Subject: a small tracked camera robot for the home

Hello,

We sell pet and home products under our own brand and have them made under contract. Our customers want to look in on a cat, a child's room or a parent's flat while they are out. For this we need a small tracked robot with cameras, driven from a phone over 2.4 GHz Wi-Fi. We plan 40,000 a year. It should cost us no more than €38 ex works, so that it can sell at €129.

It should stay within 160 mm long, 145 mm wide and 140 mm high, and weigh at most 650 g. It runs in dry rooms, on hard floors and short rugs. It must reach 0.13 m/s, turn on the spot, climb a 15° ramp and cross cables and door strips 5 mm high. We want four hours of use per charge, and an overnight recharge from an ordinary 5 V USB-C supply. Plug bodies measure up to 12.35 × 6.5 mm.

The user needs full HD pictures ahead and behind, also in an unlit room, and must be able to talk and listen. While the robot stands still, the main view must swing at least 150° to either side and from level to 40° up. A quarter turn may take 4 s. Recordings go on a microSD card (15 × 11 × 1 mm) that is changed without tools. We also want a light spot for the cat to chase, class 1 under IEC 60825-1.

Children and pets will be around it. Somebody will lean on the top, so allow for 100 N straight down. Small fingers and fluff must stay out of the gears, and out of the head wherever the camera looks. One switch must cut the driving, the cameras and the light spot, and the robot must still charge with it off.

Please send us a proposal.

Kind regards,
Product management

The designer's answer:

**What the robot must push, carry and store**

1. *Track force.* At 650 g the robot weighs 6.4 N. A 15° ramp takes 6.4 × sin 15° = 1.7 N; with a tenth of the weight as drag that is 2.3 N, or 1.15 N per track. Turning on the spot is harder. With 84 mm between axles, 89 mm between tracks and a friction of 1, it takes 6.4 × 84 / 4 = 134 N mm, or 1.5 N per track. This sizes the drive.

2. *Leaning.* 100 N plus the weight puts about 27 N on each of four axles.

3. *Energy.* I budget 4.5 W, so four hours need 18 Wh. One 3.5 Ah cell holds 13 Wh. Two 18650 cells of 2.6 Ah hold 5.2 × 3.7 = 19.2 Wh. They are wired in parallel, so a 5 V supply charges them without a step-up stage. They lie flat between the tracks, which keeps 98 g low.

**Looking round while the tracks stand still**

4. *A panning head.* A camera fixed in the hull would need the tracks to turn it, which the brief rules out for a parked robot. The head is a 112 mm sphere that pans ±170°. Endless rotation would need slip rings; this range needs only six wires that twist in a hollow journal. The pan gear on top leaves a 10.4 mm bore, which passes their plug.

5. *The pan motor rides in the head.* Under the deck only 11.6 mm is free above the power board, and the geared stepper is 19 mm high. Its 16-tooth pinion walks round a fixed 40-tooth gear, which also holds the head down. Speed is 12 rpm / 2.5 = 29°/s. Torque is 0.03 × 2.5 × 0.95 = 0.071 N m. A head of about 0.22 kg on an acetal flange asks 2.2 N × 0.2 × 22 mm = 0.01 N m.

6. *Steppers without encoders.* Servos with feedback would recover from a push, but cost more on two axes. Each stepper homes against a stop and counts steps.

7. *A tilting ball with two shutters.* A second stepper turns the ball directly, 0 to 45°. The ball weighs about 36 g with its mass some 30 mm ahead, so it asks 0.01 N m of 0.03. Its jaw already reaches down to the collar's floor, 28° below level. At full tilt the jaw's edge stands at +17°, while the window's lower edge is at −12°, so one shell would leave a 29° gap. Two thin shutters nest in front of the jaw; lugs on the ball lift one after the other, and they fall back by their weight. At full tilt a finger could push the upper one on alone, until their edges stood 14 mm apart. So a catch on each of its arms takes the lower one along once it leads by 16.5°; the ball itself makes it lead by 16°, and the edges part at 17.0°.

8. *The rear camera* is fixed in the head, opposite the front one, and pans with it. Three infrared lamps serve the front and two the rear.

**Tracks that take a person's weight**

9. *The motor lies beside the sprocket.* A 12 × 10 mm gear motor would fit inside the wheel, but its shaft would then carry the 27 N. Instead it sits inside the track loop, 24.6 mm ahead of the axle, and drives through 36 and 46 teeth of module 0.6. Rated torque is 0.03 × 46/36 × 0.95 = 0.036 N m; item 1 asks 1.5 N × 17.8 mm = 0.027 N m. Speed is 78 rpm × 112 mm per turn = 0.146 m/s.

10. *Plain axles.* Acetal wheels run on 3 mm stainless axles, so there are no ball bearings to buy. Even if the side cover gave no support, bending would be 27 × 9.5 / 2.65 = 97 MPa, about half the yield of soft 304.

11. *The track* is natural rubber, 29 mm wide, with two rows of lugs and the wheels' guide ring between them. Its free length is about 1% short, which gives the tension. A skid 0.45 mm above the lower run's lugs takes over when a door strip pushes the run up, to keep the strip off the cover.

12. *The gears are boxed in.* A wall on the side cover surrounds them; the motor plate and the sprocket's side close it.

13. *The path of the lean* runs from dome to collar, bush flange and deck. Ribs 5.5 mm deep lead to four bosses, which press through the power board on the hull's towers. The deck stands 0.1 mm above the lower hull's walls and lands on them under load.

**Light spot, card and switch**

14. *The light spot* is a bought laser module in a drum between the front wheels. The owner sets it by hand, from 53° up to 37° down, and two O-rings hold it. A motor here would add cost, and driving moves the spot anyway.

15. *The card slot* lies in a finger dish under the lens. It comes into the window when the ball tilts up.

16. *The slide switch* works a load switch for motors, laser and head; the charger sits ahead of it. At worst, with a converter efficiency of 0.85, the cells give 5 W / 0.85 / 3.3 V + 2 × 0.45 A = 2.7 A, under the 3 A fuse.

**Making 40,000 sets**

- ABS, injection moulded: hulls, side covers, drum, head shells, frame, ball, shutters, knob. Walls are mostly 1.7 to 2.1 mm, with 0.6° draft; side features need slides.
- Acetal, moulded: sprockets, idlers, pan gear and bush. PA6, moulded: both kinds of pinion, pressed on their shafts.
- Track: moulded round a toothed core and stripped off it.
- Motor plate: 1 mm galvanised steel, all holes and the outline stamped in one stroke, so they stay true to each other.
- Axles: headed from wire, with a knurl and a shoulder that stops the press.
- Lamp lenses: moulded polycarbonate. Rear window and foam pads: die cut. Microphone boot: silicone.
- Five FR4 boards, 1.2 mm thick.
- Bought: motors, steppers, cameras, cells, laser, speaker, microphone, aerial, O-rings, slide switch, connectors, 38 screws.
- Tracks, wheels, axles, motor plates and drum halves are the same on both sides, which saves tools.

**Assembly and service**

1. Lay the laser drum in the lower hull; press in the axles, of which the front pair also carries it.
2. On each side fit wheels, motor with plate, pinion and track; snap on the cover.
3. Lay in cells and pad, then the power board with its knob.
4. On the upper hull stack bush, collar and pan gear.
5. Build the frame with steppers, cameras, ball, shutters and main board; drop the neck harness through the journal and screw the frame down.
6. Screw on the dome from below, through holes in the deck; glue in the bezel.
7. Clip and plug in the harness, then close the hull with four screws from below.

The wire leads end in keyed plugs; the cameras have flat cables and the aerial a coaxial lead. The laser's plug is of a smaller series, so it can't be swapped with a motor's. To change the cells, remove four screws and the top, then two screws and the power board.

**Check against the brief**

- Size: met, 144 × 129 × 123 mm over the hub caps.
- Mass: met, 545 g by design; to be weighed.
- Turning, ramp: met by calculation. With drag they ask 0.033 and 0.020 N m per track, of 0.036 rated.
- Speed: to be measured. If the motor makes its 100 rpm only unloaded, drag leaves about 0.14 m/s against 0.13; should it fall short, the gearing must be faster.
- 5 mm strips and short rugs: to be tested. The covers hang 3 mm and the drum 4 mm above the floor, so deep pile or an object between the tracks will rub.
- Four hours: to be tested. 19.2 Wh / 4.5 W gives 4.3 h, but the power is an estimate and the margin is thin. Ageing cells soon lose that 6%, so unless the measured draw is well below 4.5 W, cells of 3.5 Ah must replace them.
- Overnight charge: met, 5.2 Ah / 1.4 A = 3.7 h plus the final taper. While plugged in, the robot runs from the supply, so its load stays off the cells.
- USB-C plug: met, a 12.9 × 7 mm recess.
- Full HD ahead and behind: not shown. Both cameras give 1080p, but the main board, still to be worked out, must process and send both pictures.
- View in the dark, talk, Wi-Fi range: to be tested.
- Pan and tilt: met, ±170° and 45°; a quarter turn takes 3.1 s.
- Card: met, but it can be reached only with the ball tilted up.
- Light spot: class 1 isn't shown. The module's 0.39 mW is the class limit itself, and IEC 60825-1 also counts single faults, such as a failed 3 V regulator. It needs a weaker module whose power stays limited after a fault, and the finished robot must be classified.
- 100 N: axles met by calculation; shells, power board and axle bosses to be tested. A hand on the head can stall the pan, which must then home again.
- Fingers: met for the gears; for the head to be tested. Its window stays covered at every tilt, but only its own weight holds a shutter down, so a finger can push it up. Two pins in the bezel stop the lower one before a finger fits under it, and the upper one catches on the lower 0.5° before their edges part. That is only 0.4 mm at the edges, so catch and pins are to be tested against a finger's push. The track's own ends stay open and can draw a finger in with 0.109 N m / 17.8 mm = 6 N. The controller stops a stalled motor after half a second, then runs the track back for 0.3 s, or 44 mm, to free the finger. Whether this spares a small finger is to be tested; if not, the current limit must come down or guards must close the ends. Fluff: to be tested, since the axes of the wheels and the head have no seals.
- Switch: met, since the load switch feeds motors, laser and head, but not the charger.
- €38: not costed; parts, tools and labour must be priced before release. Plain bearings, steppers without encoders, the hand-set drum and shared parts serve it.

Safety on stairs is missed. The robot has no fall sensors, and over a phone its driver can't surely keep it from stairs, with a child perhaps on the steps below. Before release it needs floor sensors that stop the tracks at an edge; their places ahead of the tracks and behind them, since the robot also runs backward, their stopping distance and their share of the €38 are to be worked out. The main board must be matched to the chosen processor before boards are ordered; its circuit and the places of its parts are to be worked out. The model still lacks the floor sensors, the weaker laser module and the matched main board.

design.py (build123d, millimetres) builds the pieces and their assembly, and ends with product, the parts list, where each made piece names the folder of its shop programs. Its other words: bodies: what moves as one, the first standing still; joins: how the copies of a body hold; joints: a tree, each at 0 in the pose drawn; holds_by: the pair that keeps a setting, or hand, or load; stops: copies that meet at the end of a range; couples: gears, screws, belts and cables; followers: pushed along until they touch; rolls: how it runs on the floor; cables: drawn only; order: each copy with the way it comes from, and how far; show: about six seconds of the product at work; along: threaded on before the wire is fixed; yearly: how many are made in a year; spec: the ratings, loads, sizes and flows of such a product; drives: what moves each axis. Part 1 of 3:

FILE: design.py
"""Tracked home camera robot: two tracks, a panning head and a tilting camera. It faces -x; its left side is -y."""
import functools
import math

from build123d import *


WALL, DRAFT = 1.8, 0.6
UP = (Align.CENTER, Align.CENTER, Align.MIN)
DOWN = (Align.CENTER, Align.CENTER, Align.MAX)
SIDES = (-1, 1)

# Pods and deck
AXLE_X, AXLE_Z = 42, 19
POD_Y, POD_HALF, POD_R, POD_SHOULDER, RIM_Z = 44.5, 19, 30, 12, 20
POD_IN, POD_OUT = POD_Y - POD_HALF, POD_Y + POD_HALF
DECK_X, DECK_Z, DECK_T, LIP_Z, LIP_FOOT, LIP_T = 48.4, 41.2, 1.7, 34.2, -46.5, 1.3
DECK_UNDER = DECK_Z - DECK_T
CHEEK_RING_R, CHEEK_PROUD = 19, 0.6
DECK_RIB_T, DECK_RIB_H, PILOT_RIBS_X, HULL_PLAY = 1.1, 5.5, (-4, 21), 0.2
NECK_D, CLIP_X, CLIP_D, CLIP_H = 2.8, -13.5, 2, 6.5  # the neck harness and the two pins that grip it

# Lower hull and its rear panel
FLOOR_Z, FLOOR_T, HULL_NOSE = 5.5, 1.7, -47.9
HULL_TOP, HULL_SIDE = DECK_UNDER - 0.1, POD_IN + WALL
PANEL_X, PANEL_DEEP, PANEL_Z = 48.1, 45.3, 22  # its ends, and its deepest line
USB_Y, SWITCH_Y, SWITCH_TRAVEL, RESET_Y, RESET_D = 3, -11, 4, -19.5, 2.3
KNOB_W, KNOB_H, KNOB_L, KNOB_X, KNOB_DROP = 4, 4.4, 4.9, 43.3, 0.7
KNOB_TAB_W, KNOB_TAB_H, KNOB_TAB_T = 9, 1.6, 1.1
USB_PLUG_W, USB_PLUG_H, USB_PLUG_GAP = 12.9, 7, 0.35  # room for the body of a USB-C plug, 12.35 x 6.5
BULKHEAD_X, BULKHEAD_T, LASER_LEAD_Y = -26.3, 1.3, 3.5
HULL_SCREWS = [(x, side * 22.5) for x in (-16, 33) for side in SIDES]
BOARD_SCREWS = [(3, side * 22.5) for side in SIDES]
SKID_Z, SKID_T, SKID_FLAT, SKID_END, SKID_RISE, SKID_OUT = 4.45, 2.1, 19, 26, 2.6, 49.3  # the skid behind each track's lower run

# Side covers
DISC_R, COVER_T, PANEL_SINK, PANEL_RISE, HUB_RING_D, HUB_CAP_D = 16, 3, 1.5, 0.8, 17.5, 10
COVER_LIP, PEG_X, PEG_D, PEG_L = 1.4, -10, 5.4, 8
PEG_SEAT = POD_OUT - COVER_T - 0.1
HOOKS_X, HOOK_Z, HOOK_W, HOOK_T, HOOK_CATCH, BARB_L, BARB_H = (-16, -1), 7.2, 5, 1.6, 45.7, 2, 0.9  # snap hooks that catch in the skid
CASE_T, CASE_GAP = 1.2, 0.35  # the gear case's wall, and its room round the teeth
STYLING_RIB = [(-21, 12.5), (5, 12.5), (6.2, 13.7), (-17.5, 13.7), (-10, 20), (-12, 20)]

# Tracks and their drive
TRACK_W, TREAD_W, TREAD_DEEP = 29, 1.4, 0.5
TRACK_T, LUG_H, LUG_W, LUG_PITCH, SPROCKET_TEETH, GUIDE_W = 2.2, 1.8, 3.4, 8, 14, 2.8
WHEEL_R, WHEEL_HALF = AXLE_Z - TRACK_T, 13.5
TRACK_STRETCH = 0.8  # each end of a free track falls this much short of its wheel
TRACK_HALF = AXLE_X - TRACK_STRETCH
PITCH_R = SPROCKET_TEETH * LUG_PITCH / (2 * math.pi)
LUGS = SPROCKET_TEETH + 4 * AXLE_X // LUG_PITCH
DRIVE_MODULE, DRIVE_WHEEL, DRIVE_PINION, DRIVE_GEAR_Y, DRIVE_GEAR_W, DRIVE_GEAR_PLAY = 0.6, 46, 36, 52.8, 5.6, 0.9
BACKLASH, ROOT_ROOM = 0.22, 0.15  # of each pair of gears, over the scatter of their moulded centres
MOTOR_X, MOTOR_Y = AXLE_X - DRIVE_MODULE * (DRIVE_WHEEL + DRIVE_PINION) / 2, 49.5
PLATE_T, PLATE_POSTS = 1, [(-15, side * 6.5) for side in SIDES]  # from the motor's axis
PINION_NOSE = PLATE_T + 0.4
PLATE_BACK, PLATE_TAIL, PLATE_HALF, PLATE_BAY = -20, 9.3, 12.6, WHEEL_R - LUG_H + 0.6  # the plate shuts the gear case, and its bay lies round the sprocket
PIN_D, PIN_END, FRONT_PIN_L, REAR_PIN_L = 3, 61.3, 45, 34  # the axles
KNURL_D, KNURL_L, KNURL_END, SHOULDER_D, SHOULDER_T = 3.2, 6, 34.2, 5.2, 1
AXLE_BOSS_D, AXLE_BOSS_END, HUB_D, HUB_END = 7.2, 35, 6.8, 58

# Laser drum
DRUM_R, DRUM_END, BAND_R, BAND_HALF, LASER_UP = 15, 21, 14.4, 5, 53
LASER_D, LASER_L, LASER_TAIL, LASER_SWING = 6, 10.5, 3.2, 90
DRUM_HUB_END, ORING_D, ORING_CORD, ORING_SQUEEZE = 23.6, 5, 2, 0.3
DRUM_STOP_R, DRUM_STOP_D, DRUM_RIB = 9.5, 2.6, 1.6
DRUM_HUB_R, DRUM_TIP, DRUM_KEY, DRUM_KEY_AT = 5.8, 24.8, 1, LASER_SWING / 2 - 90  # the key lies midway between the stop pins, so many degrees above the level
LASER_WINDOW = (4, 4.4)  # passes the 2-way JST SH plug, 3 x 2.8

# Head shells; sizes in the head count from its centre
HEAD_Z, HEAD_R, HEAD_WALL, COLLAR_DEPTH, COLLAR_CURL = 67, 56, 2.1, 25, 11
HEAD_IN, HEAD_GAP, COLLAR_FLOOR = HEAD_R - HEAD_WALL, HEAD_Z - COLLAR_DEPTH - DECK_Z, HEAD_WALL - COLLAR_DEPTH
OVAL_LOW, OVAL_HIGH, OVAL_HALF = 6, 51, 23.3  # degrees: the centres of the oval's ends above the level, and its half width
BEZEL_HALF, BEZEL_SEAT, BEZEL_IN = 18.3, OVAL_HALF - 0.03, 51.7
REAR_Z, REAR_RING_D, REAR_WINDOW_D, REAR_WINDOW_T, REAR_PAD_X, REAR_SEAT_X = -3.7, 23.5, 16, 0.8, 52.7, 53.5
REAR_LAMP_SIDE, REAR_LAMP_DOWN, REAR_LAMP_D, REAR_LAMP_FLARE, REAR_LAMP_RIM = 18.3, 8.6, 9.3, 26, 0.9
SPEAKER_UP, SOUND_HOLE_D, SOUND_RING = 17, 1.5, 3.6
LAP_R, LAP_H, SPEAKER_SEAT, SOUND_DEPTH, AERIAL_UP = 54.95, 2, 51.8, 12, 62
SEAL_D, SEAL_BORE, SEAL_T, LENS_LAND = 13.4, 10, 1.6, 0.5
DOME_SCREWS, TOWER_TOP = [(end * 32, side * 27.5) for end in SIDES for side in SIDES], 18

# Pan axis
POST_R, NECK_R, NECK_BORE, BUSH_R, THRUST_R = 12, 6.3, 10.4, 13.5, 30  # the bore passes a 6-way JST GH plug, 8.75 x 4.15
SUN_Z, SUN_W, PAN_PINION_W = COLLAR_FLOOR + 0.4, 3.8, 3.4
BUSH_H = COLLAR_DEPTH + HEAD_GAP + SUN_Z - 0.15
SUN_SCREW_R, SUN_SCREWS, SUN_KEY_D = 8.8, 3, 2
STOP_IN, STOP_OUT, STOP_LUG, STOP_RIB = 11.5, 16.5, 11, 8  # radii, and the degrees that the lug and the rib take up
PAN_MODULE, PAN_WHEEL, PAN_PINION, PAN_RANGE = 1, 40, 16, 170
PAN_X = PAN_MODULE * (PAN_WHEEL + PAN_PINION) / 2

# Camera ball
BALL_R, FACE_X, LENS_HOLE_D = 50, -30, 14.6
LAMP_UP, LAMP_APART, LAMP_D, LAMP_FLARE, LAMP_RIM = 21, 13.6, 11.2, 32, 1.1  # three lamps: degrees above the lens, degrees apart, mouth, half angle, depth of the lens's rim
BALL_HALF, CHIN, CHIN_END, TRUNNION_D, TILT_RANGE = 18.8, 16, -9, 9, OVAL_HIGH - OVAL_LOW
CAMERA_X, FRONT_LED_Y, FRONT_LED_Z = -31.8, 11, 16.5  # the back of both boards in the ball
LAMP_SCREWS = [(side * 6.5, 25.3) for side in SIDES]  # y and z
JAW, JAW_R, JAW_STEP, JAW_WALL = -COLLAR_FLOOR, 48.7, -8.3, 1.3  # under the lens the face steps in and runs on down
CARD_SLOT_W, CARD_SLOT_H, CARD_SLOT_Z = 12.2, 1.8, -14.5  # for a microSD card, 11 x 1, behind the shutters until the ball tilts up
CARD_EDGE, DISH_R, DISH_DEEP = -45.5, 14, 1.45  # the latched card's edge, and the finger dish round it
MIC_AT, MIC_SEAT, MIC_PORT_D, BOOT_D, BOOT_H, BOOT_FLOOR = (12.7, 7.5), 44.6, 1, 6.4, 2.7, 1  # beside the lens
TILT_STOP, TILT_STOP_Y = TILT_RANGE + 2, 8

# Two shutters nest in front of the jaw; as the ball tilts up it lifts one after the other, and they keep the oval shut
SHUTTER_T, ARM_T, SHUTTER_GAP, SEAT_D, EYE_R, EYE_MOUTH = 1, 1.2, 0.3, 10, 7, 9.4
UPPER_EDGES, LOWER_EDGES, LOWER_DIP_R = (JAW_STEP - 0.4, -22.3), (-4, -21.9), 24  # top and bottom; the lower shutter's top dips under the lens
UPPER_LIFT, LOWER_LIFT, SHUTTER_STOP = 28.5, 12.5, 10.7  # degrees: their lifts at full tilt, and the place of the bezel's stop pins
SEAT_END, LIFTER_X, LIFTER_Z, LIFTER_T = BALL_HALF + 2 * (SHUTTER_GAP + ARM_T) + 0.2, -12, -11.5, 1.5
ARM_CORNER, CATCH_PLAY, CATCH_X, CATCH_Z = 21.5, 0.5, -16, -13  # the upper shutter's catch meets the lower one's arm so many degrees beyond their lead at full tilt

# Head frame
TRAY_Z, TRAY_T, TRAY_END = SUN_Z + SUN_W + 0.6, 1.6, 34.4
TRAY_TOP, TRAY_HALF = TRAY_Z + TRAY_T, 26.5
CHEEK_T, LEFT_CHEEK_Y, RIGHT_CHEEK_Y = 2.6, -25.8, 23.4
TILT_MOTOR_Y, PAN_MOTOR_Z, HOME_RIB_X = -30, SUN_Z + 10.3, -38
FRAME_SCREWS, FRAME_TAB = [(-23, -32), (23, -32), (-10, 40)], 7

# Boards
BOARD_T = 1.2
POWER_Z, POWER_FRONT, POWER_BACK, POWER_HALF = 26.7, -19.5, 43.2, 25
POWER_TOP, USB_TONGUE, USB_TONGUE_HALF = POWER_Z + BOARD_T, 44.3, 7.6
MAIN_Y, MAIN_Z, MAIN_W, MAIN_H = 30, 10, 52, 42
MAIN_HOLES = [(u, side * 17.5) for u in (-2.5, 22.5) for side in SIDES]
FRONT_LAMP_HALF, FRONT_LAMP_LOW, FRONT_LAMP_HIGH = 15, 11.5, 29
CARD_Z, CARD_FRONT, CARD_BACK, CARD_HALF, CARD_TAIL = CARD_SLOT_Z + 0.85, CARD_EDGE + 0.85, -19.5, BALL_HALF - WALL - 0.7, 8.2
REAR_LAMP_HALF, REAR_LED_Y, REAR_LED_Z = 21, 17, -4.5
# Plugs on the boards: x, y and the turn of the footprint
POWER_PLUGS = {"battery": (-6, 11, 270), "laser": (-9, -1, 270), "left motor": (MOTOR_X, -12, 0), "right motor": (MOTOR_X, 12, 180), "neck": (10, 0, 270)}
MAIN_PLUGS = {"neck": (-17, -17.3, 0), "pan": (-11.3, -10.2, 0), "rear lamps": (-21, -10.2, 0), "front lamps": (-10, -17.3, 0), "tilt": (-19.7, -17.3, 0),
              "rear camera": (-18, 5, 0), "front camera": (-18, 17.5, 0), "microphone": (14, -16, 0), "speaker": (4.5, 16, 180), "card": (18.6, -8.5, 180)}
FRONT_LAMP_PLUG, REAR_LAMP_PLUG, CARD_PLUG, AERIAL_SOCKET = (0, 24.5, 0), (17, 4.5, 90), (-23, 0, 90), (14.5, 18)
BATTERY_PLUG = (2.5, 10.7, 6)  # JST XH: pitch, depth and height
LASER_PLUG = (1, 4.25, 2.9)  # JST SH, so that a motor's plug doesn't fit the laser's socket

# Screws: thread, head, head height; and the holes and bosses that take them
SMALL, LARGE, MOTOR_SCREW = (2.2, 4.2, 1.8), (2.9, 5.5, 2.4), (1.6, 3.2, 1.3)
PILOT, CLEAR, BOSS = 1.7, 2.4, 4.4
LARGE_PILOT, LARGE_CLEAR, LARGE_BOSS = 2.3, 3.2, 5.8

# Bought units
N20_W, N20_H, N20_GEARS, N20_CAN, N20_SHAFT, N20_FLAT, N20_SHAFT_L, N20_BOSS, N20_APART = 12, 10, 9, 15, 3, 2.5, 10, 4, 9
STEPPER_CAN, STEPPER_H, STEPPER_OFFSET, STEPPER_EARS, STEPPER_EAR_T = 24, 19, 7, 31, 0.8
STEPPER_SHAFT, STEPPER_FLATS, STEPPER_SHAFT_L, STEPPER_FLATS_L, STEPPER_COVER = 5, 3, 10, 6, 15.5
CELL_D, PACK_L, PACK_X, PAD_L, PAD_T, PAD_CORNER = 18.5, 67, 9.3, 44, 1.5, 2
CAMERA_W, CAMERA_H, CAMERA_APART, CAMERA_L, LENS_D = 26, 20, 21, 15.6, 14
SPEAKER_D, SPEAKER_H, MIC_D, MIC_H = 28, 5, 4, 1.5
USB_W, USB_H, USB_L, USB_MOUTH_X = 8.94, 3.26, 6.8, 45.5  # GCT USB4125
FLAT_MOUTH = 4.4  # from the origin of a flat cable's socket
SWITCH_L, SWITCH_D, SWITCH_H, LEVER_W, LEVER_H, LEVER_L = 11.6, 4.5, 3.4, 2, 1.5, 3.8
PRESS, SLIP = -0.08, 0.1  # how much larger a moulded bore is than its shaft: PA6 on a flat or ABS on a knurl; ABS on flats


def lean(height, angle=DRAFT):
    return abs(height) * math.tan(math.radians(angle))


def polar(radius, angle):
    return radius * math.cos(math.radians(angle)), radius * math.sin(math.radians(angle))


def ahead(up, side=0):
    """The direction from the head's centre, so many degrees above straight ahead and toward +y."""
    level, y = polar(1, side)
    x, z = polar(level, up)
    return Vector(-x, y, z)


def facing(direction, distance):
    """A place at that distance from the head's centre, with z outward."""
    return Plane(direction * distance, z_dir=direction).location


def side_plane(y):
    """Its x and y are the robot's x and z; its normal is -y."""
    return Plane.XZ.offset(-y)


def across(x, y, z, side):
    """A place whose z points to that side of the robot."""
    return Location((x, side * y, z), (-90 * side, 0, 0))


def post(tip, height, mode=Mode.ADD):
    """A drafted round boss, or the hole that such a pin leaves, standing on the present locations."""
    Cone(tip / 2 + lean(height), tip / 2, height, align=UP, mode=mode)


def bore(diameter, depth):
    """A straight hole down from the present locations."""
    Cylinder(diameter / 2, depth, align=DOWN, mode=Mode.SUBTRACT)


def pilot(diameter, depth):
    """A drafted hole for a tapping screw, down from the present locations."""
    Cone(diameter / 2 - lean(depth), diameter / 2, depth, align=DOWN, mode=Mode.SUBTRACT)


FRONT_LAMPS = [ahead(LAMP_UP, k * LAMP_APART) for k in (-1, 0, 1)]
REAR_LAMPS = [ahead(180 + REAR_LAMP_DOWN, side * REAR_LAMP_SIDE) for side in SIDES]
REAR_AXIS = Plane((0, 0, REAR_Z), x_dir=(0, 1, 0), z_dir=(1, 0, 0))
FRONT_AXIS = Plane((0, 0, 0), x_dir=(0, -1, 0), z_dir=(-1, 0, 0))
SPEAKER_AXIS = Plane((0, 0, 0), x_dir=(-1, 0, 0), z_dir=(0, *polar(1, SPEAKER_UP)))
MAIN_PLANE = Plane((0, MAIN_Y, MAIN_Z), x_dir=(-1, 0, 0), z_dir=(0, 1, 0))
PAN_MOTOR = Plane((PAN_X, 0, PAN_MOTOR_Z), x_dir=(0, 1, 0), z_dir=(0, 0, -1))
TILT_MOTOR = Plane((0, TILT_MOTOR_Y, 0), x_dir=(1, 0, 0), z_dir=(0, 1, 0))
STEPPER_HOLES = [(side * STEPPER_EARS / 2, -STEPPER_OFFSET) for side in SIDES]
CAMERA_HOLES = [(side * CAMERA_APART / 2, 0) for side in SIDES]
BALL_SCREWS = CAMERA_HOLES + LAMP_SCREWS
SUN_HOLES = [polar(SUN_SCREW_R, 360 * k / SUN_SCREWS) for k in range(SUN_SCREWS)]
SUN_KEY = polar(SUN_SCREW_R, 180 / SUN_SCREWS)
USB_Z, LEVER_Z = POWER_TOP + USB_H / 2, POWER_TOP + SWITCH_H / 2


def gear(module, teeth, phase=0.0):
    """An involute spur gear of 20 degrees that gives half of the pair's backlash; a tooth lies at phase."""
    pitch = module * teeth / 2
    base, root, tip = pitch * math.cos(math.radians(20)), pitch - 1.25 * module - ROOT_ROOM, pitch + module
    involute = lambda r: math.tan(a := math.acos(min(base / r, 1))) - a
    half = lambda r: math.degrees((math.pi * module - BACKLASH) / (4 * pitch) + involute(pitch) - involute(r))
    with BuildSketch() as outline:
        with BuildLine():
            for k in range(teeth):
                middle = phase + 360 * k / teeth
                start = max(base, root)
                flanks = [[polar(r, middle + side * half(r)) for r in (start, pitch, tip)] for side in SIDES]
                for side, flank in zip(SIDES, flanks):
                    ThreePointArc(*flank)
                    if root < base:
                        Line(polar(root, middle + side * half(root)), flank[0])
                Line(flanks[0][2], flanks[1][2])
                Line(polar(root, middle + half(root)), polar(root, middle + 360 / teeth - half(root)))
        make_face()
    return outline.sketch


def stepper_bore(fit):
    """The seat for the stepper's shaft with its two flats."""
    with BuildSketch() as seat:
        Circle((STEPPER_SHAFT + fit) / 2)
        Rectangle(2 * STEPPER_SHAFT, STEPPER_FLATS + fit, mode=Mode.INTERSECT)
    return seat.sketch


def sector(inner, outer, middle, degrees):
    """A block between two radii whose flanks point at the axis."""
    with BuildSketch() as block:
        Polygon(*[polar(radius, middle + side * degrees / 2) for radius, side in ((inner, -1), (outer, -1), (outer, 1), (inner, 1))], align=None)
    return block.sketch


# ---------------------------------------------------------------- hull

@functools.cache
def pods(inset=0.0):
    """Both track pods as solids: capsules with flat sides and round shoulders."""
    with BuildPart() as pod:
        with BuildSketch(Plane.YZ) as section:
            Circle(POD_R - inset)
            Rectangle(2 * (POD_HALF - inset), 3 * POD_R, mode=Mode.INTERSECT)
            fillet(section.vertices(), POD_SHOULDER - inset)
        extrude(amount=AXLE_X, both=True)
        for end in SIDES:
            with BuildSketch(Plane.YZ.offset(end * AXLE_X)):
                add(section.sketch_local)
                split(bisect_by=Plane.XZ, keep=Keep.BOTTOM)
            revolve(axis=Axis((end * AXLE_X, 0, 0), (0, end, 0)), revolution_arc=180)
    return [Pos(0, side * POD_Y, AXLE_Z) * pod.part for side in SIDES]


@functools.cache
def bowl(grow=0.0):
    """The lower half of the head, flattened below, about the head's centre."""
    radius, depth, curl = HEAD_R + grow, COLLAR_DEPTH + grow, COLLAR_CURL + grow
    angle = math.degrees(math.asin((depth - curl) / (radius - curl)))
    flat = polar(radius - curl, angle)[0]
    with BuildPart() as ball:
        with BuildSketch(Plane.XZ.rotated((0, 0, 115))):
            with BuildLine():
                Polyline((radius, 0), (0, 0), (0, -depth), (flat, -depth))
                RadiusArc((flat, -depth), polar(radius, -angle), -curl)
                RadiusArc(polar(radius, -angle), (radius, 0), -radius)
            make_face()
        revolve(axis=Axis.Z)
    return ball.part


@functools.cache
def hull_gap():
    """The room between the pods' ends, up to the deck's top, which the lower hull and the drum fill."""
    with BuildPart() as gap:
        with BuildSketch(side_plane(0)):
            Polygon((-DECK_X - lean(DECK_Z), 0), (DECK_X + lean(DECK_Z), 0), (DECK_X, DECK_Z), (-DECK_X, DECK_Z), align=None)
        extrude(amount=POD_Y, both=True)
    return gap.part


def cover_notch():
    with BuildSketch(side_plane(0)) as notch:
        with Locations((0, AXLE_Z)):
            SlotCenterToCenter(2 * AXLE_X, 2 * DISC_R + 0.2)
    return notch.sketch


def make_upper_hull():
    post_top = HEAD_Z + SUN_Z
    with BuildPart() as room:
        add(pods(WALL))
        add(Pos(0, 0, HEAD_Z) * bowl(HEAD_GAP + DECK_T), mode=Mode.SUBTRACT)
    with BuildPart() as cheeks:  # the pods' inner cheeks, drafted both ways from the rim
        with BuildSketch(Plane.YZ):
            face, top = POD_IN - CHEEK_PROUD, AXLE_Z + CHEEK_RING_R
            Polygon((face + lean(RIM_Z - 2), 2), (HULL_SIDE - 0.4, 2), (HULL_SIDE - 0.02, top), (face + lean(top - RIM_Z), top), (face, RIM_Z), align=None)
            mirror(about=Plane.YZ)
        extrude(amount=AXLE_X + POD_R, both=True)
        with BuildSketch(side_plane(0)):  # above the rim each stands out of its pod as a ring
            hubs = [(end * AXLE_X, AXLE_Z) for end in SIDES]
            with Locations(*hubs):
                Circle(CHEEK_RING_R)
            Rectangle(4 * AXLE_X, 2 * RIM_Z, mode=Mode.SUBTRACT)
            with Locations(*hubs):
                Circle(DISC_R + 0.3)
        extrude(amount=POD_Y, both=True, mode=Mode.INTERSECT)
        add(hull_gap(), mode=Mode.SUBTRACT)
    with BuildPart() as lip:  # the deck's hollow front lip, between the lower hull's walls
        with BuildSketch(side_plane(0)):
            with BuildLine():
                nose, foot = (-DECK_X - lean(DECK_T), DECK_UNDER), (LIP_FOOT, LIP_Z)
                Polyline(foot, (LIP_FOOT + LIP_T, LIP_Z), (LIP_FOOT + LIP_T + lean(DECK_UNDER - LIP_Z), DECK_UNDER), nose)
                SagittaArc(nose, foot, 0.4)
            make_face()
        extrude(amount=POD_IN, both=True)
        with BuildSketch(Plane.XY.offset(DECK_UNDER)):
            Rectangle(4 * DECK_X, 2 * (POD_IN - HULL_PLAY))
        extrude(amount=LIP_Z - DECK_UNDER, taper=DRAFT, mode=Mode.INTERSECT)
    with BuildPart() as ribs:  # they carry the head's load to the bosses, and their sloped ends lead the top into the lower hull
        half, low = HULL_SCREWS[1][1], DECK_UNDER - DECK_RIB_H
        front, back, wall = BULKHEAD_X + BULKHEAD_T + HULL_PLAY, PANEL_X - WALL - HULL_PLAY, POD_IN - HULL_PLAY
        with BuildSketch(Plane.XY.offset(DECK_UNDER)):
            for side in SIDES:
                with Locations((0, side * half)):
                    Rectangle(2 * DECK_X, DECK_RIB_T)
                with Locations([(x, side * (half + POD_IN) / 2) for x in PILOT_RIBS_X]):
                    Rectangle(DECK_RIB_T, POD_IN - half)
        extrude(amount=-DECK_RIB_H, taper=DRAFT)
        with BuildSketch(side_plane(0)):
            Polygon((front, DECK_UNDER), (front + lean(3), DECK_UNDER - 3), (front + 1.5, low), (back - 3, low), (back, DECK_UNDER), align=None)
        extrude(amount=POD_IN, both=True, mode=Mode.INTERSECT)
        with BuildSketch(Plane.YZ):
            Polygon((0, low), (wall - 1, low), (wall - lean(4), DECK_UNDER - 4), (wall, DECK_UNDER), (0, DECK_UNDER), align=None)
            mirror(about=Plane.YZ)
        extrude(amount=DECK_X, both=True, mode=Mode.INTERSECT)
    with BuildPart() as hull:
        add(pods())
        add(hull_gap())
        add(Pos(0, 0, HEAD_Z) * bowl(HEAD_GAP), mode=Mode.SUBTRACT)  # the head's socket
        add(room.part, mode=Mode.SUBTRACT)
        split(bisect_by=Plane.XY.offset(RIM_Z))
        extrude(cover_notch(), amount=POD_OUT + 1, both=True, mode=Mode.SUBTRACT)
        with BuildSketch(side_plane(0)):  # room under the deck
            Polygon((-DECK_X - lean(DECK_Z), 0), (DECK_X + lean(DECK_Z), 0), (DECK_X + lean(DECK_T), DECK_UNDER), (-DECK_X - lean(DECK_T), DECK_UNDER), align=None)
        extrude(amount=POD_Y, both=True, mode=Mode.SUBTRACT)
        add([cheeks.part, lip.part, ribs.part])
        with Locations((0, 0, post_top)):  # hollow journal of the pan axis
            Cylinder(POST_R, post_top - DECK_UNDER, align=DOWN)
            chamfer(hull.edges(Select.LAST).group_by(Axis.Z)[-1], 0.4)
            bore(2 * NECK_R + 0.1, 10)
            with Locations(SUN_KEY):  # the pan gear fits one way only
                bore(SUN_KEY_D + 0.2, 3)
        with Locations((0, 0, post_top - DECK_T)):
            bore(2 * (POST_R - DECK_T), 5)
            with Locations(*SUN_HOLES):
                Cone(BOSS / 2, BOSS / 2 + lean(5.1), 5.1, align=DOWN)
        with Locations([(x, y, post_top) for x, y in SUN_HOLES]):
            bore(PILOT, 5.8)
        with Locations([(x, y, DECK_UNDER) for x, y in HULL_SCREWS]):  # bosses that clamp the power board
            Cone(BOSS / 2, BOSS / 2 + lean(DECK_UNDER - POWER_TOP), DECK_UNDER - POWER_TOP, align=DOWN)
        with Locations([(CLIP_X, side * (NECK_D + CLIP_D - 0.1) / 2, DECK_UNDER) for side in SIDES]):  # the neck harness's clip
            Cone(CLIP_D / 2, CLIP_D / 2 + lean(CLIP_H), CLIP_H, align=DOWN)
        with Locations([Location((x, y, POWER_TOP), (180, 0, 0)) for x, y in HULL_SCREWS]):
            pilot(PILOT, DECK_UNDER - POWER_TOP)
        with Locations([(x, y, DECK_Z + 1) for x, y in DOME_SCREWS]):  # the driver's way to the dome's screws
            bore(6.6, 6)
    return hull.part


def motor_window():
    with BuildSketch() as window:
        RectangleRounded(N20_H + 0.7, N20_W + 0.7, 0.3)
    return window.sketch


def axle_bores(side):
    """The seats of one side's knurled axles, with their lead-ins."""
    with BuildPart() as seats:
        for end, length in zip(SIDES, (FRONT_PIN_L, REAR_PIN_L)):
            with Locations(across(end * AXLE_X, AXLE_BOSS_END, AXLE_Z, side)):
                Cylinder((KNURL_D + PRESS) / 2, length - PIN_END + AXLE_BOSS_END + 0.7, align=DOWN)
                Cone(KNURL_D / 2 - 0.1, KNURL_D / 2 + 0.3, 0.4, align=DOWN)
    return seats.solids()


def panel_holes():
    """The USB-C mouth, the switch's slot and the pinhole of the reset button, through which the charge lamp shines."""
    with BuildSketch(Plane.YZ.offset(PANEL_X + 1)) as holes:
        with Locations((USB_Y, USB_Z)):
            RectangleRounded(USB_W + 0.4, USB_H + 0.4, 1.4)
        with Locations((SWITCH_Y, LEVER_Z - KNOB_DROP)):
            RectangleRounded(KNOB_W + SWITCH_TRAVEL + 0.5, KNOB_H + 0.5, 0.5)
        with Locations((RESET_Y, USB_Z + 1)):
            Circle(RESET_D / 2)
    return holes.sketch


def ski(low, high):
    """The section of a skid, turned up at both ends, between two heights over its sole."""
    sole = [(-SKID_END, SKID_RISE), (-SKID_FLAT, 0), (SKID_FLAT, 0), (SKID_END, SKID_RISE)]
    with BuildSketch() as section:
        Polygon(*[(x, SKID_Z + rise + low) for x, rise in sole], *[(x, SKID_Z + rise + high) for x, rise in sole[::-1]], align=None)
    return section.sketch


@functools.cache
def skid(side):
    """The track's lugs bear on it where a sill or a cable lifts the lower run."""
    with BuildPart() as wing:
        extrude(side_plane(side * POD_IN) * ski(0, SKID_T), amount=SKID_OUT - POD_IN, dir=(0, side, 0), taper=DRAFT)
    return wing.part


def hook_windows(side):
    """Where a side cover's hooks catch, in the skid over the track's guide groove."""
    with BuildSketch(Plane.XY.offset(SKID_Z)) as windows:
        with Locations([(x, side * (HOOK_CATCH - BARB_L / 2 - 0.1)) for x in HOOKS_X]):
            Rectangle(HOOK_W + 0.5, BARB_L + 0.4)
    return windows.sketch


def make_lower_hull():
    height, inside = HULL_TOP - FLOOR_Z, FLOOR_Z + FLOOR_T
    reach = MOTOR_Y - HULL_SIDE
    with BuildPart() as bay:  # drafted between the side walls, with a lead-in for the drum's friction rings and the deck's ribs
        with BuildSketch(Plane.YZ):
            Polygon((0, FLOOR_Z), (POD_IN - lean(height), FLOOR_Z), (POD_IN - lean(2.5), HULL_TOP - 2.5), (POD_IN + 0.7, HULL_TOP), (0, HULL_TOP), align=None)
            mirror(about=Plane.YZ)
        extrude(amount=POD_OUT, both=True)
        with BuildSketch(side_plane(0)):
            with BuildLine():  # cells and board, then the drum's bay
                front, back = BULKHEAD_X + BULKHEAD_T, PANEL_DEEP - WALL
                Polyline((PANEL_X - WALL, HULL_TOP), (front, HULL_TOP), (front + lean(height), inside), (back - lean(PANEL_Z - inside), inside), (back, PANEL_Z + 1))
                ThreePointArc((back, PANEL_Z + 1), (back + 0.8, 31.5), (PANEL_X - WALL, HULL_TOP))
            make_face()
            Polygon((-POD_OUT, FLOOR_Z), (BULKHEAD_X - lean(height), FLOOR_Z), (BULKHEAD_X, HULL_TOP), (-POD_OUT, HULL_TOP), align=None)
        extrude(amount=POD_OUT, both=True, mode=Mode.INTERSECT)
    with BuildPart() as saddles:  # the drum's hubs lie in them while the front axles go in
        with BuildSketch(Plane.XY.offset(FLOOR_Z)):
            with Locations([(-AXLE_X, side * (DRUM_HUB_END + 0.3 + POD_IN) / 2) for side in SIDES]):
                Rectangle(8, POD_IN - DRUM_HUB_END - 0.3)
        extrude(amount=AXLE_Z - FLOOR_Z - 4.8, taper=DRAFT)
        with Locations(across(-AXLE_X, POD_IN, AXLE_Z, 1)):
            bore(2 * DRUM_HUB_R + 0.4, 2 * POD_IN)
    with BuildPart() as hull:
        with BuildSketch(side_plane(0)):
            with BuildLine():
                Polyline((PANEL_X, HULL_TOP), (HULL_NOSE, HULL_TOP), (HULL_NOSE - lean(height), FLOOR_Z), (PANEL_X, FLOOR_Z))
                ThreePointArc((PANEL_X, FLOOR_Z), (PANEL_DEEP, PANEL_Z), (PANEL_X, HULL_TOP))
            make_face()
        extrude(amount=HULL_SIDE, both=True)
        add(bay.part, mode=Mode.SUBTRACT)
        for places, diameter in ((HULL_SCREWS, 6.8), (BOARD_SCREWS, BOSS - 0.4)):  # towers under the power board, tied to the walls
            with Locations([(x, y, inside) for x, y in places]):
                post(diameter, POWER_Z - inside)
            with BuildSketch(Plane.XY.offset(inside)):
                with Locations([(x, math.copysign(POD_IN - 0.4, y)) for x, y in places]):
                    Rectangle(0.55 * diameter, 3)
            extrude(amount=POWER_Z - inside - 0.5, taper=DRAFT)
        with Locations([(x, y, FLOOR_Z) for x, y in HULL_SCREWS]):
            post(4.6, POWER_Z - WALL - FLOOR_Z, Mode.SUBTRACT)
        with Locations([(x, y, POWER_Z) for x, y in HULL_SCREWS]):
            bore(CLEAR, 3)
        with Locations([(x, y, POWER_Z) for x, y in BOARD_SCREWS]):
            pilot(PILOT, 8)
        with BuildSketch(Plane.XY.offset(FLOOR_Z)):  # ribs that stop the drum
            with Locations([(-AXLE_X, side * (DRUM_END + 0.4 + POD_IN) / 2) for side in SIDES]):
                Rectangle(DRUM_RIB, POD_IN - DRUM_END - 0.4)
        extrude(amount=AXLE_Z - DRUM_STOP_R + 2 - FLOOR_Z, taper=DRAFT)
        add(saddles.part)
        for side in SIDES:  # each track's skid with its webs, its ribbed axle bosses, the post behind its cover, its motor sleeve and plate posts
            add(skid(side))
            extrude(hook_windows(side), amount=SKID_T, mode=Mode.SUBTRACT)
            with BuildSketch(side_plane(side * HULL_SIDE)):
                with Locations([(x, SKID_Z + SKID_T / 2) for x in (PEG_X, MOTOR_X)]):
                    Rectangle(WALL - 0.3, AXLE_Z - SKID_Z - SKID_T, align=(Align.CENTER, Align.MIN))
            extrude(amount=SKID_OUT - HULL_SIDE - 1, dir=(0, side, 0), taper=DRAFT)
            with Locations([across(end * AXLE_X, HULL_SIDE, AXLE_Z, side) for end in SIDES]):
                post(AXLE_BOSS_D, AXLE_BOSS_END - HULL_SIDE)
            for end in SIDES:
                for y, thick, high in ((HULL_SIDE, WALL, 24), (AXLE_BOSS_END - 1, WALL - 0.3, AXLE_BOSS_D - 1)):
                    with BuildSketch(Plane(across(end * AXLE_X, y, AXLE_Z, side))):
                        Rectangle(thick, high)
                loft(ruled=True)
            with Locations(across(PEG_X, HULL_SIDE, AXLE_Z, side)):
                post(PEG_D + 3, PEG_SEAT - HULL_SIDE)
            with Locations(across(PEG_X, PEG_SEAT, AXLE_Z, side)):
                pilot(PEG_D + 0.3, PEG_SEAT - HULL_SIDE)
                Cone(PEG_D / 2, PEG_D / 2 + 0.6, 0.6, align=DOWN, mode=Mode.SUBTRACT)
            add(axle_bores(side), mode=Mode.SUBTRACT)
            foot, mouth = (Plane(across(MOTOR_X, y, AXLE_Z, side)) for y in (HULL_SIDE, MOTOR_Y))
            with BuildSketch(foot):
                RectangleRounded(N20_H + 3.6, N20_W + 4.4, 1.2)
            extrude(amount=reach, taper=DRAFT)
            with BuildSketch(foot):
                with Locations([(x / 2 - 3, y) for x, y in PLATE_POSTS]):
                    Rectangle(9, 1.6)
            extrude(amount=reach - 1, taper=DRAFT)
            with Locations(foot), Locations(*PLATE_POSTS):
                post(BOSS, reach)
            with Locations(mouth), Locations(*PLATE_POSTS):
                pilot(PILOT, 10)
            extrude(mouth * motor_window(), amount=-reach - 3, taper=DRAFT, mode=Mode.SUBTRACT)
        with BuildSketch(Plane.YZ.offset(BULKHEAD_X - 1)):  # way for the laser's lead
            with Locations((LASER_LEAD_Y, HULL_TOP)):
                Trapezoid(5, 2 * (HULL_TOP - POWER_Z + 1), 88, rotation=180)
        extrude(amount=4, mode=Mode.SUBTRACT)
        extrude(panel_holes(), amount=-6.5, mode=Mode.SUBTRACT)
        with BuildSketch(Plane.YZ.offset(USB_MOUTH_X + USB_PLUG_GAP)):  # a flat that lets the plug go home in the curved panel
            with Locations((USB_Y, USB_Z)):
                RectangleRounded(USB_PLUG_W, USB_PLUG_H, 1.4)
        extrude(amount=2, mode=Mode.SUBTRACT)
        with Locations((KNOB_X + KNOB_TAB_T + 0.25, SWITCH_Y, LEVER_Z - 0.3)):  # room for the knob's tab
            Box(2, KNOB_TAB_W + SWITCH_TRAVEL + 0.6, 6, align=(Align.MAX, Align.CENTER, Align.MIN), mode=Mode.SUBTRACT)
        with BuildSketch(Plane.XY.offset(POWER_Z - 0.2)):  # room for the board's tongue under the USB-C socket
            with Locations((USB_TONGUE + 0.15, USB_Y)):
                Rectangle(2, 2 * USB_TONGUE_HALF, align=(Align.MAX, Align.CENTER))
        extrude(amount=8, taper=-DRAFT, mode=Mode.SUBTRACT)
    return hull.part


def make_side_cover_left():
    inner, outer = side_plane(COVER_T - POD_OUT), side_plane(-POD_OUT)
    hubs, pinion = [(end * AXLE_X, AXLE_Z) for end in SIDES], (MOTOR_X, AXLE_Z)
    wheel_room, pinion_room = (DRIVE_MODULE * (teeth / 2 + 1) + CASE_GAP for teeth in (DRIVE_WHEEL, DRIVE_PINION))
    with BuildPart() as case:  # a wall round both gears, down to the motor plate and to the sprocket's side
        depth = POD_OUT - COVER_T - MOTOR_Y - PLATE_T - 0.2
        for more, taper, mode in ((CASE_T, DRAFT, Mode.ADD), (0, -DRAFT, Mode.SUBTRACT)):
            for hub, room in ((hubs[1], wheel_room + more), (pinion, pinion_room + more)):
                with Locations(inner), Locations(hub):
                    Cone(room - math.copysign(lean(depth), taper), room, depth, align=DOWN, mode=mode)
            with BuildSketch(inner):
                with Locations(pinion):
                    Rectangle(AXLE_X - MOTOR_X, 2 * (pinion_room + more - 0.1), align=(Align.MIN, Align.CENTER))
            extrude(amount=-depth, taper=taper, mode=mode)
        with Locations(side_plane(-DRIVE_GEAR_Y - 0.5)), Locations(hubs[1]):
            bore(2 * (wheel_room + CASE_T), 5)
    with BuildPart() as cover:
        with BuildSketch(inner):  # a bevelled lip that the guard's edge comes down over
            with Locations((0, AXLE_Z)):
                SlotCenterToCenter(2 * AXLE_X, 2 * (DISC_R + COVER_LIP))
            with Locations((0, RIM_Z + 0.5)):
                Rectangle(4 * AXLE_X, POD_R, align=(Align.CENTER, Align.MIN), mode=Mode.INTERSECT)
        extrude(amount=0.5)
        extrude(cover.faces().sort_by(Axis.Y)[0], amount=0.5, taper=45)
        with BuildSketch(inner):
            with Locations((0, AXLE_Z + PANEL_RISE / 2)):
                Rectangle(2 * AXLE_X, 2 * DISC_R - PANEL_RISE)
            with Locations(*hubs):
                Circle(DISC_R)
        extrude(amount=COVER_T)
        with BuildSketch(outer):  # the sunk panel between the discs
            with Locations((0, AXLE_Z - 2.3)):
                Rectangle(2 * AXLE_X, 2 * DISC_R + 2)
            with Locations(*hubs):
                Circle(DISC_R, mode=Mode.SUBTRACT)
        extrude(amount=-PANEL_SINK, mode=Mode.SUBTRACT)
        with BuildSketch(outer.offset(-PANEL_SINK)):
            Polygon(*STYLING_RIB, align=None)
        extrude(amount=0.3)
        with Locations(outer), Locations(hubs[0]):  # a sunk ring in front, a raised cap behind
            bore(HUB_RING_D, 0.7)
        with Locations(outer), Locations(hubs[1]):
            Cylinder(HUB_RING_D / 2, 0.6, align=UP)
            Cylinder(HUB_CAP_D / 2, 1, align=UP)
        with Locations(inner.offset(1)), Locations(*hubs):  # cored behind the discs, with a seat for each axle
            bore(2 * (DISC_R - 2), 2)
            Cylinder(HUB_D / 2 - 0.4, POD_OUT - COVER_T + 1 - HUB_END - 0.3, align=DOWN)
        with Locations(inner), Locations((PEG_X, AXLE_Z)):  # a hollow peg in the hull's post
            Cone(PEG_D / 2 - lean(PEG_L), PEG_D / 2, PEG_L, align=DOWN)
            Cone(PEG_D / 2 - 1.2, PEG_D / 2 - 1.2 - lean(PEG_L), PEG_L, align=DOWN, mode=Mode.SUBTRACT)
        add(case.part)
        with BuildSketch(inner):  # two snap hooks hold the lower edge
            with Locations([(x, HOOK_Z) for x in HOOKS_X]):
                Rectangle(HOOK_W, HOOK_T)
        extrude(amount=HOOK_CATCH - BARB_L + COVER_T - POD_OUT, taper=DRAFT)
        for x in HOOKS_X:
            under = HOOK_Z - HOOK_T / 2 + lean(POD_OUT - COVER_T - HOOK_CATCH)
            with BuildSketch(Plane.YZ.offset(x)):
                Polygon((-HOOK_CATCH, HOOK_Z), (-HOOK_CATCH, under - BARB_H), (0.3 - HOOK_CATCH, under - BARB_H), (BARB_L - HOOK_CATCH, under + 0.1), (BARB_L - HOOK_CATCH, HOOK_Z), align=None)
            extrude(amount=HOOK_W / 2 - 0.3, both=True)
        with Locations(side_plane(-PIN_END - 0.3)), Locations(*hubs):
            bore(PIN_D + 0.2, 5)
        with Locations(side_plane(-HUB_END - 0.3)), Locations(*hubs):
            Cone(PIN_D / 2 + 0.5, PIN_D / 2, 0.5, align=UP, mode=Mode.SUBTRACT)
    return cover.part


def make_side_cover_right():
    with BuildPart() as cover:
        add(make_side_cover_left().mirror(Plane.XZ))
    return cover.part


def make_switch_knob():
    with BuildPart() as knob:
        with BuildSketch():
            with Locations((0, -KNOB_DROP)):
                RectangleRounded(KNOB_W, KNOB_H, 0.5)
        extrude(amount=KNOB_L, taper=DRAFT)
        chamfer(knob.edges().group_by(Axis.Z)[-1], 0.3)
        with BuildSketch():  # a tab behind the panel keeps it on
            with Locations((0, KNOB_H / 2 - KNOB_DROP + KNOB_TAB_H)):
                Rectangle(KNOB_TAB_W, KNOB_TAB_H + 1.5, align=(Align.CENTER, Align.MAX))
        extrude(amount=KNOB_TAB_T)
        Box(LEVER_W + SLIP, LEVER_H + SLIP, POWER_BACK + LEVER_L + SLIP - KNOB_X, align=UP, mode=Mode.SUBTRACT)
    return knob.part


def make_battery_pad():
    with BuildPart() as pad:
        with BuildSketch():
            RectangleRounded(PAD_L, CELL_D, PAD_CORNER)
        extrude(amount=PAD_T)
    return pad.part


# ---------------------------------------------------------------- tracks

def along_track(lugs):
    """A place on the free track's pitch line, so many lugs from the rear, with x outward; the centre of the bend is its origin."""
    quarter, run = math.pi * PITCH_R / 2, 2 * TRACK_HALF
    side, distance = math.copysign(1, lugs), abs(lugs) * (4 * quarter + 2 * run) / LUGS
    straight = min(max(distance - quarter, 0), run)
    return Location((TRACK_HALF - straight, 0), side * math.degrees((distance - straight) / PITCH_R))


def lug(play=0.0):
    """The section of a drive lug on a wheel, or with play that of its pocket."""
    tip, foot = WHEEL_R - LUG_H - play, WHEEL_R + 0.6
    with BuildSketch() as section:
        Polygon((tip, 0.6 - LUG_W / 2 - play), (foot, -LUG_W / 2 - 0.2 - play), (foot, LUG_W / 2 + 0.2 + play), (tip, LUG_W / 2 - 0.6 + play), align=None)
    return section.sketch


def make_track():
    places = [along_track(k) for k in range(-(LUGS // 2), LUGS // 2 + 1)]
    with BuildPart() as track:
        with BuildSketch():
            SlotCenterToCenter(2 * TRACK_HALF, 2 * AXLE_Z)
            SlotCenterToCenter(2 * TRACK_HALF, 2 * WHEEL_R, mode=Mode.SUBTRACT)
            with Locations([along_track(k + 0.5) for k in range(-(LUGS // 2), LUGS // 2 + 1)]), Locations((AXLE_Z, 0)):
                Rectangle(2 * TREAD_DEEP, TREAD_W, mode=Mode.SUBTRACT)
        extrude(amount=TRACK_W / 2, both=True)
        for side, end in ((-1, WHEEL_HALF), (1, DRIVE_GEAR_Y - POD_Y)):  # two rows of lugs, with the wheels' guide ring between them; the outer one ends short of the gear case
            with BuildSketch(Plane.XY.offset(side * (GUIDE_W / 2 + 0.3))):
                with Locations(places):
                    add(lug())
            extrude(amount=side * (end - GUIDE_W / 2 - 0.8))
    return track.part


def wheel_hub(web):
    """Half the section of a wheel's hub, drafted from its web, with a lead-in at each end of its running bore."""
    low, high, inner, outer = AXLE_BOSS_END + SHOULDER_T + 0.2 - POD_Y, HUB_END - POD_Y, PIN_D / 2 + 0.1, HUB_D / 2
    with BuildSketch(Plane.XZ) as hub:
        Polygon((inner + 0.4, low), (outer - lean(web - low, 1), low), (outer, web), (outer - lean(high - web, 1), high), (inner + 0.45, high),
                (inner + lean(high, 0.55), high - 0.3), (inner, 0), (inner + lean(low, 0.55), low + 0.3), align=None)
    return hub.sketch


def make_sprocket():
    face, guide, tread = DRIVE_GEAR_Y - POD_Y, GUIDE_W / 2, WHEEL_R - LUG_H
    rim, core = tread - 1.3, DRIVE_MODULE * DRIVE_WHEEL / 2 - 2.4
    with BuildPart() as wheel:
        with BuildSketch(Plane.XZ):
            Polygon((rim, -WHEEL_HALF), (WHEEL_R - lean(WHEEL_HALF), -WHEEL_HALF), (WHEEL_R, -guide), (WHEEL_R, guide - 0.4), (WHEEL_R - 0.4, guide),
                    (tread, guide), (tread - lean(face), face), (PIN_D, face), (PIN_D, face - WALL), (rim - lean(face + WHEEL_HALF), face - WALL), align=None)
        revolve(axis=Axis.Z)
        for k in range(SPROCKET_TEETH):  # pockets for the inner row of lugs; the outer row runs on a plain tread, which shuts the gear case
            start, turn = Plane.XY.offset(-guide), Rot(0, 0, 360 * k / SPROCKET_TEETH)
            loft([start * turn * lug(0.1), start.offset(-WHEEL_HALF) * turn * lug(0.1 + lean(WHEEL_HALF))], ruled=True, mode=Mode.SUBTRACT)
        extrude(Plane.XY.offset(face) * gear(DRIVE_MODULE, DRIVE_WHEEL), amount=DRIVE_GEAR_W, dir=(0, 0, 1))
        with Locations((0, 0, face)):
            Cone(core, core + lean(DRIVE_GEAR_W), DRIVE_GEAR_W, align=UP, mode=Mode.SUBTRACT)
        revolve(wheel_hub(face - WALL / 2), Axis.Z)
    return wheel.part


def make_idler():
    tread, guide = WHEEL_R - LUG_H, GUIDE_W / 2
    half = [(PIN_D, WALL / 2), (tread - WALL, WALL / 2), (tread - WALL + lean(WHEEL_HALF, 0.8), WHEEL_HALF), (tread - lean(WHEEL_HALF, 0.8), WHEEL_HALF), (tread, guide), (WHEEL_R - 0.4, guide), (WHEEL_R, guide - 0.4)]
    with BuildPart() as wheel:
        with BuildSketch(Plane.XZ):
            Polygon(*half[::-1], *[(r, -z) for r, z in half], align=None)
        revolve(axis=Axis.Z)
        revolve(wheel_hub(0), Axis.Z)
    return wheel.part


def make_drive_pinion():  # about the motor's front face
    low, width = DRIVE_GEAR_Y + DRIVE_GEAR_PLAY - MOTOR_Y, DRIVE_GEAR_W
    core = DRIVE_MODULE * DRIVE_PINION / 2 - 2.3
    with BuildPart() as pinion:
        extrude(Plane.XY.offset(low) * gear(DRIVE_MODULE, DRIVE_PINION, 180 / DRIVE_PINION), amount=width, dir=(0, 0, 1))
        with Locations((0, 0, low + WALL)):
            Cone(core, core + lean(width), width, align=UP, mode=Mode.SUBTRACT)
            post(N20_SHAFT + 3, width - WALL)
        with Locations((0, 0, low)):  # a nose that meets the motor plate before the teeth can meet the sprocket's side
            Cone(N20_SHAFT / 2 + 1.1, N20_SHAFT / 2 + 1.2, low - PINION_NOSE, align=DOWN)
        with BuildSketch(Plane.XY.offset(PINION_NOSE)):  # D bore for the N20 motor's 3 mm shaft
            Circle((N20_SHAFT + PRESS) / 2)
            with Locations((0, N20_FLAT - (N20_SHAFT - PRESS) / 2)):
                Rectangle(N20_SHAFT, N20_SHAFT, align=(Align.CENTER, Align.MIN), mode=Mode.SUBTRACT)
        extrude(amount=N20_SHAFT_L, mode=Mode.SUBTRACT)
        with Locations((0, 0, PINION_NOSE)):
            Cone(N20_SHAFT / 2 + 0.4, N20_SHAFT / 2 - 0.6, 1, align=UP, mode=Mode.SUBTRACT)
    return pinion.part


def axle_section(length):
    """Half the section of an axle, from its inner end: chamfered ends, a raised band, and a shoulder that stops the press."""
    radius, band, rim = PIN_D / 2, KNURL_D / 2, SHOULDER_D / 2  # the band's straight knurl is drawn plain, at the crests that cut into the hull
    low, seat = KNURL_END - KNURL_L - PIN_END + length, AXLE_BOSS_END - PIN_END + length
    return [(0, 0), (radius - 0.3, 0), (radius, 0.3), (radius, low - 0.3), (band, low), (band, seat), (rim, seat), (rim, seat + SHOULDER_T), (radius, seat + SHOULDER_T),
            (radius, length - 0.3), (radius - 0.3, length), (0, length)]


def axle(length):
    with BuildPart() as pin:
        with BuildSketch(Plane.XZ):
            Polygon(*axle_section(length), align=None)
        revolve(axis=Axis.Z)
    return pin.part


def make_front_axle():
    return axle(FRONT_PIN_L)


def make_rear_axle():
    return axle(REAR_PIN_L)


PLATE_HOLES = [((0, 0), N20_BOSS + 0.1), *[((0, side * N20_APART / 2), 1.7) for side in SIDES], *[(place, CLEAR) for place in PLATE_POSTS]]


def plate_corners():
    """The motor plate's corners as x, y and radius; the flanks of its bay open at 45 degrees."""
    apex = AXLE_X - MOTOR_X - math.hypot(PLATE_BAY, PLATE_BAY)
    half = [(apex + PLATE_HALF, PLATE_HALF, 0.8), (-4, PLATE_HALF, 8), (PLATE_BACK, PLATE_TAIL, 2.5)]
    return [(apex, 0, PLATE_BAY), *half, *[(x, -y, radius) for x, y, radius in half[::-1]]]


def make_motor_plate():
    with BuildPart() as plate:
        with BuildSketch() as outline:
            Polygon(*[(x, y) for x, y, _ in plate_corners()], align=None)
            for x, y, radius in plate_corners():
                fillet(outline.vertices().sort_by_distance((x, y, 0))[0], radius)
            for place, diameter in PLATE_HOLES:
                with Locations(place):
                    Circle(diameter / 2, mode=Mode.SUBTRACT)
        extrude(amount=PLATE_T)
    return plate.part

# ---------------------------------------------------------------- laser drum

def make_drum_half():
    length, inner = DRUM_END - BAND_HALF, DRUM_R - WALL
    pin_tip = PIN_END - FRONT_PIN_L
    with BuildPart() as half:
        with Locations((0, 0, BAND_HALF)):
            Cone(DRUM_R, DRUM_R - lean(length, 0.8), length, align=UP)
        fillet(half.edges().group_by(Axis.Z)[-1], 1.2)
        with Locations((0, 0, DRUM_TIP)):  # a hub with a groove in its face for the friction ring
            Cone(DRUM_HUB_R + lean(DRUM_TIP - DRUM_END), DRUM_HUB_R, DRUM_TIP - DRUM_END, align=DOWN)
            bore(ORING_D + 2 * ORING_CORD + 0.5, DRUM_TIP - DRUM_HUB_END)
            Cylinder(ORING_D / 2, DRUM_TIP - DRUM_HUB_END, align=DOWN)
        with Locations((0, 0, DRUM_END)):
            apart = LASER_SWING / 2 + math.degrees(math.asin((DRUM_STOP_D + DRUM_RIB) / 2 / DRUM_STOP_R))
            with Locations([polar(DRUM_STOP_R, side * apart) for side in SIDES]):  # stop pins
                Cylinder(DRUM_STOP_D / 2, DRUM_HUB_END - DRUM_END, align=UP)
        with Locations((0, 0, BAND_HALF)):
            Cone(inner, inner - lean(length - WALL, 1), length - WALL, align=UP, mode=Mode.SUBTRACT)
        with BuildSketch(Plane.XY.offset(BAND_HALF + 0.3)):  # a key that clocks it on the laser ring
            with Locations((inner, 0)):
                Rectangle(2.4, DRUM_KEY)
        extrude(amount=length - WALL, taper=-DRAFT)
        with Locations((0, 0, DRUM_HUB_END - WALL)):  # the hub is cored from inside, round the axle's boss
            bore(2 * (DRUM_HUB_R - 1.5), DRUM_HUB_END - DRUM_END)
            Cone(HUB_D / 2 - 0.5, HUB_D / 2 - 0.4, DRUM_HUB_END - WALL - pin_tip, align=DOWN)
        with Locations((0, 0, DRUM_END - WALL / 2)):  # running bore, drafted both ways
            Cone(PIN_D / 2 + 0.1, PIN_D / 2 + 0.1 + lean(6, 1), 6, align=UP, mode=Mode.SUBTRACT)
            Cone(PIN_D / 2 + 0.1 + lean(6, 1), PIN_D / 2 + 0.1, 6, align=DOWN, mode=Mode.SUBTRACT)
        with Locations((0, 0, DRUM_TIP)):
            Cone(PIN_D / 2, PIN_D / 2 + 0.5, 0.5, align=DOWN, mode=Mode.SUBTRACT)
    return half.part


def make_laser_ring():  # the laser looks along x
    spigot, inner = DRUM_R - WALL - 0.06, BAND_R - 2.7
    half = [(inner + lean(BAND_HALF + 3, 1), BAND_HALF + 3), (spigot - 0.3, BAND_HALF + 3), (spigot - lean(2.7, 1), BAND_HALF + 2.7), (spigot, BAND_HALF), (BAND_R - lean(BAND_HALF, 1), BAND_HALF)]
    with BuildPart() as ring:
        with BuildSketch(Plane.XZ):
            Polygon((inner, 0), *[(r, -z) for r, z in half], (BAND_R, 0), *half[::-1], align=None)
        revolve(axis=Axis.Z)
        with Locations(Plane.YZ.offset(LASER_TAIL - 1)):  # the laser's socket, with a shoulder behind it
            Cylinder(LASER_D / 2 + 1.3, inner + 0.5 - LASER_TAIL + 1, align=UP)
        with Locations(Plane.YZ.offset(LASER_TAIL)):
            Cone(LASER_D / 2 + 0.02, LASER_D / 2 + 0.02 + lean(BAND_R), BAND_R, align=UP, mode=Mode.SUBTRACT)
            Box(*LASER_WINDOW, 2, align=DOWN, mode=Mode.SUBTRACT)
        with Locations(Rot(0, 0, DRUM_KEY_AT - LASER_UP)), Locations([(spigot, 0, side * (BAND_HALF + 2)) for side in SIDES]):  # notches for the halves' keys
            Box(5, DRUM_KEY + 0.2, 4, mode=Mode.SUBTRACT)
        with BuildSketch(Plane.XY.offset(LASER_LEAD_Y - 1.5)):  # slot through which the lead passes as the drum turns
            Polygon((0, 0), polar(2 * DRUM_R, 85), polar(2 * DRUM_R, 142), polar(2 * DRUM_R, 199), align=None)
            Circle(inner - 2, mode=Mode.SUBTRACT)
        extrude(amount=BAND_HALF + 3, taper=-DRAFT, mode=Mode.SUBTRACT)
    return ring.part


# ---------------------------------------------------------------- head shells

@functools.cache
def globe(radius, pole=(0, 1, 0), seam=(1, 0, 0)):
    """A sphere about the head's centre."""
    with BuildPart() as ball:
        with Locations(Plane((0, 0, 0), x_dir=seam, z_dir=pole)):
            Sphere(radius)
    return ball.part


def oval(section):
    """A section (x across, y outward from the head's centre) carried round the camera's oval."""
    low, high = (Plane((0, 0, 0), x_dir=(0, 1, 0), z_dir=Vector(0, 1, 0).cross(ahead(up))) for up in (OVAL_LOW, OVAL_HIGH))
    with BuildPart() as ring:
        revolve(low * section, Axis.Y, OVAL_HIGH - OVAL_LOW)
        mirror(about=Plane.XZ)
        revolve(low * section, Axis((0, 0, 0), ahead(OVAL_LOW)), 180)
        revolve(high * section, Axis((0, 0, 0), -ahead(OVAL_HIGH)), 180)
    return ring.part


def on_oval(radius, angle):
    return polar(radius, angle)[::-1]


@functools.cache
def oval_opening(reach=HEAD_R + 6):
    near, far = on_oval(HEAD_IN - 3, OVAL_HALF), on_oval(reach, OVAL_HALF)
    with BuildSketch() as wedge:
        Polygon((0, near[1]), near, far, (0, far[1]), align=None)
    return oval(wedge.sketch)


def lamp_cone(diameter, flare, low, high):
    """The flared seat of a lamp's lens between two depths under the shell's surface; diameter is its mouth."""
    radius = lambda z: diameter / 2 + lean(1, flare) * (z + 0.3)
    with BuildPart() as seat:
        with Locations((0, 0, low)):
            Cone(radius(low), radius(high), high - low, align=UP)
    return seat.part


def rear_lamp_seats():
    return [facing(way, HEAD_R) * lamp_cone(REAR_LAMP_D, REAR_LAMP_FLARE, -2.6, 0.3) for way in REAR_LAMPS]


def front_lamp_seats():
    return [facing(way, BALL_R) * lamp_cone(LAMP_D, LAMP_FLARE, -2.3, 0.05) for way in FRONT_LAMPS]
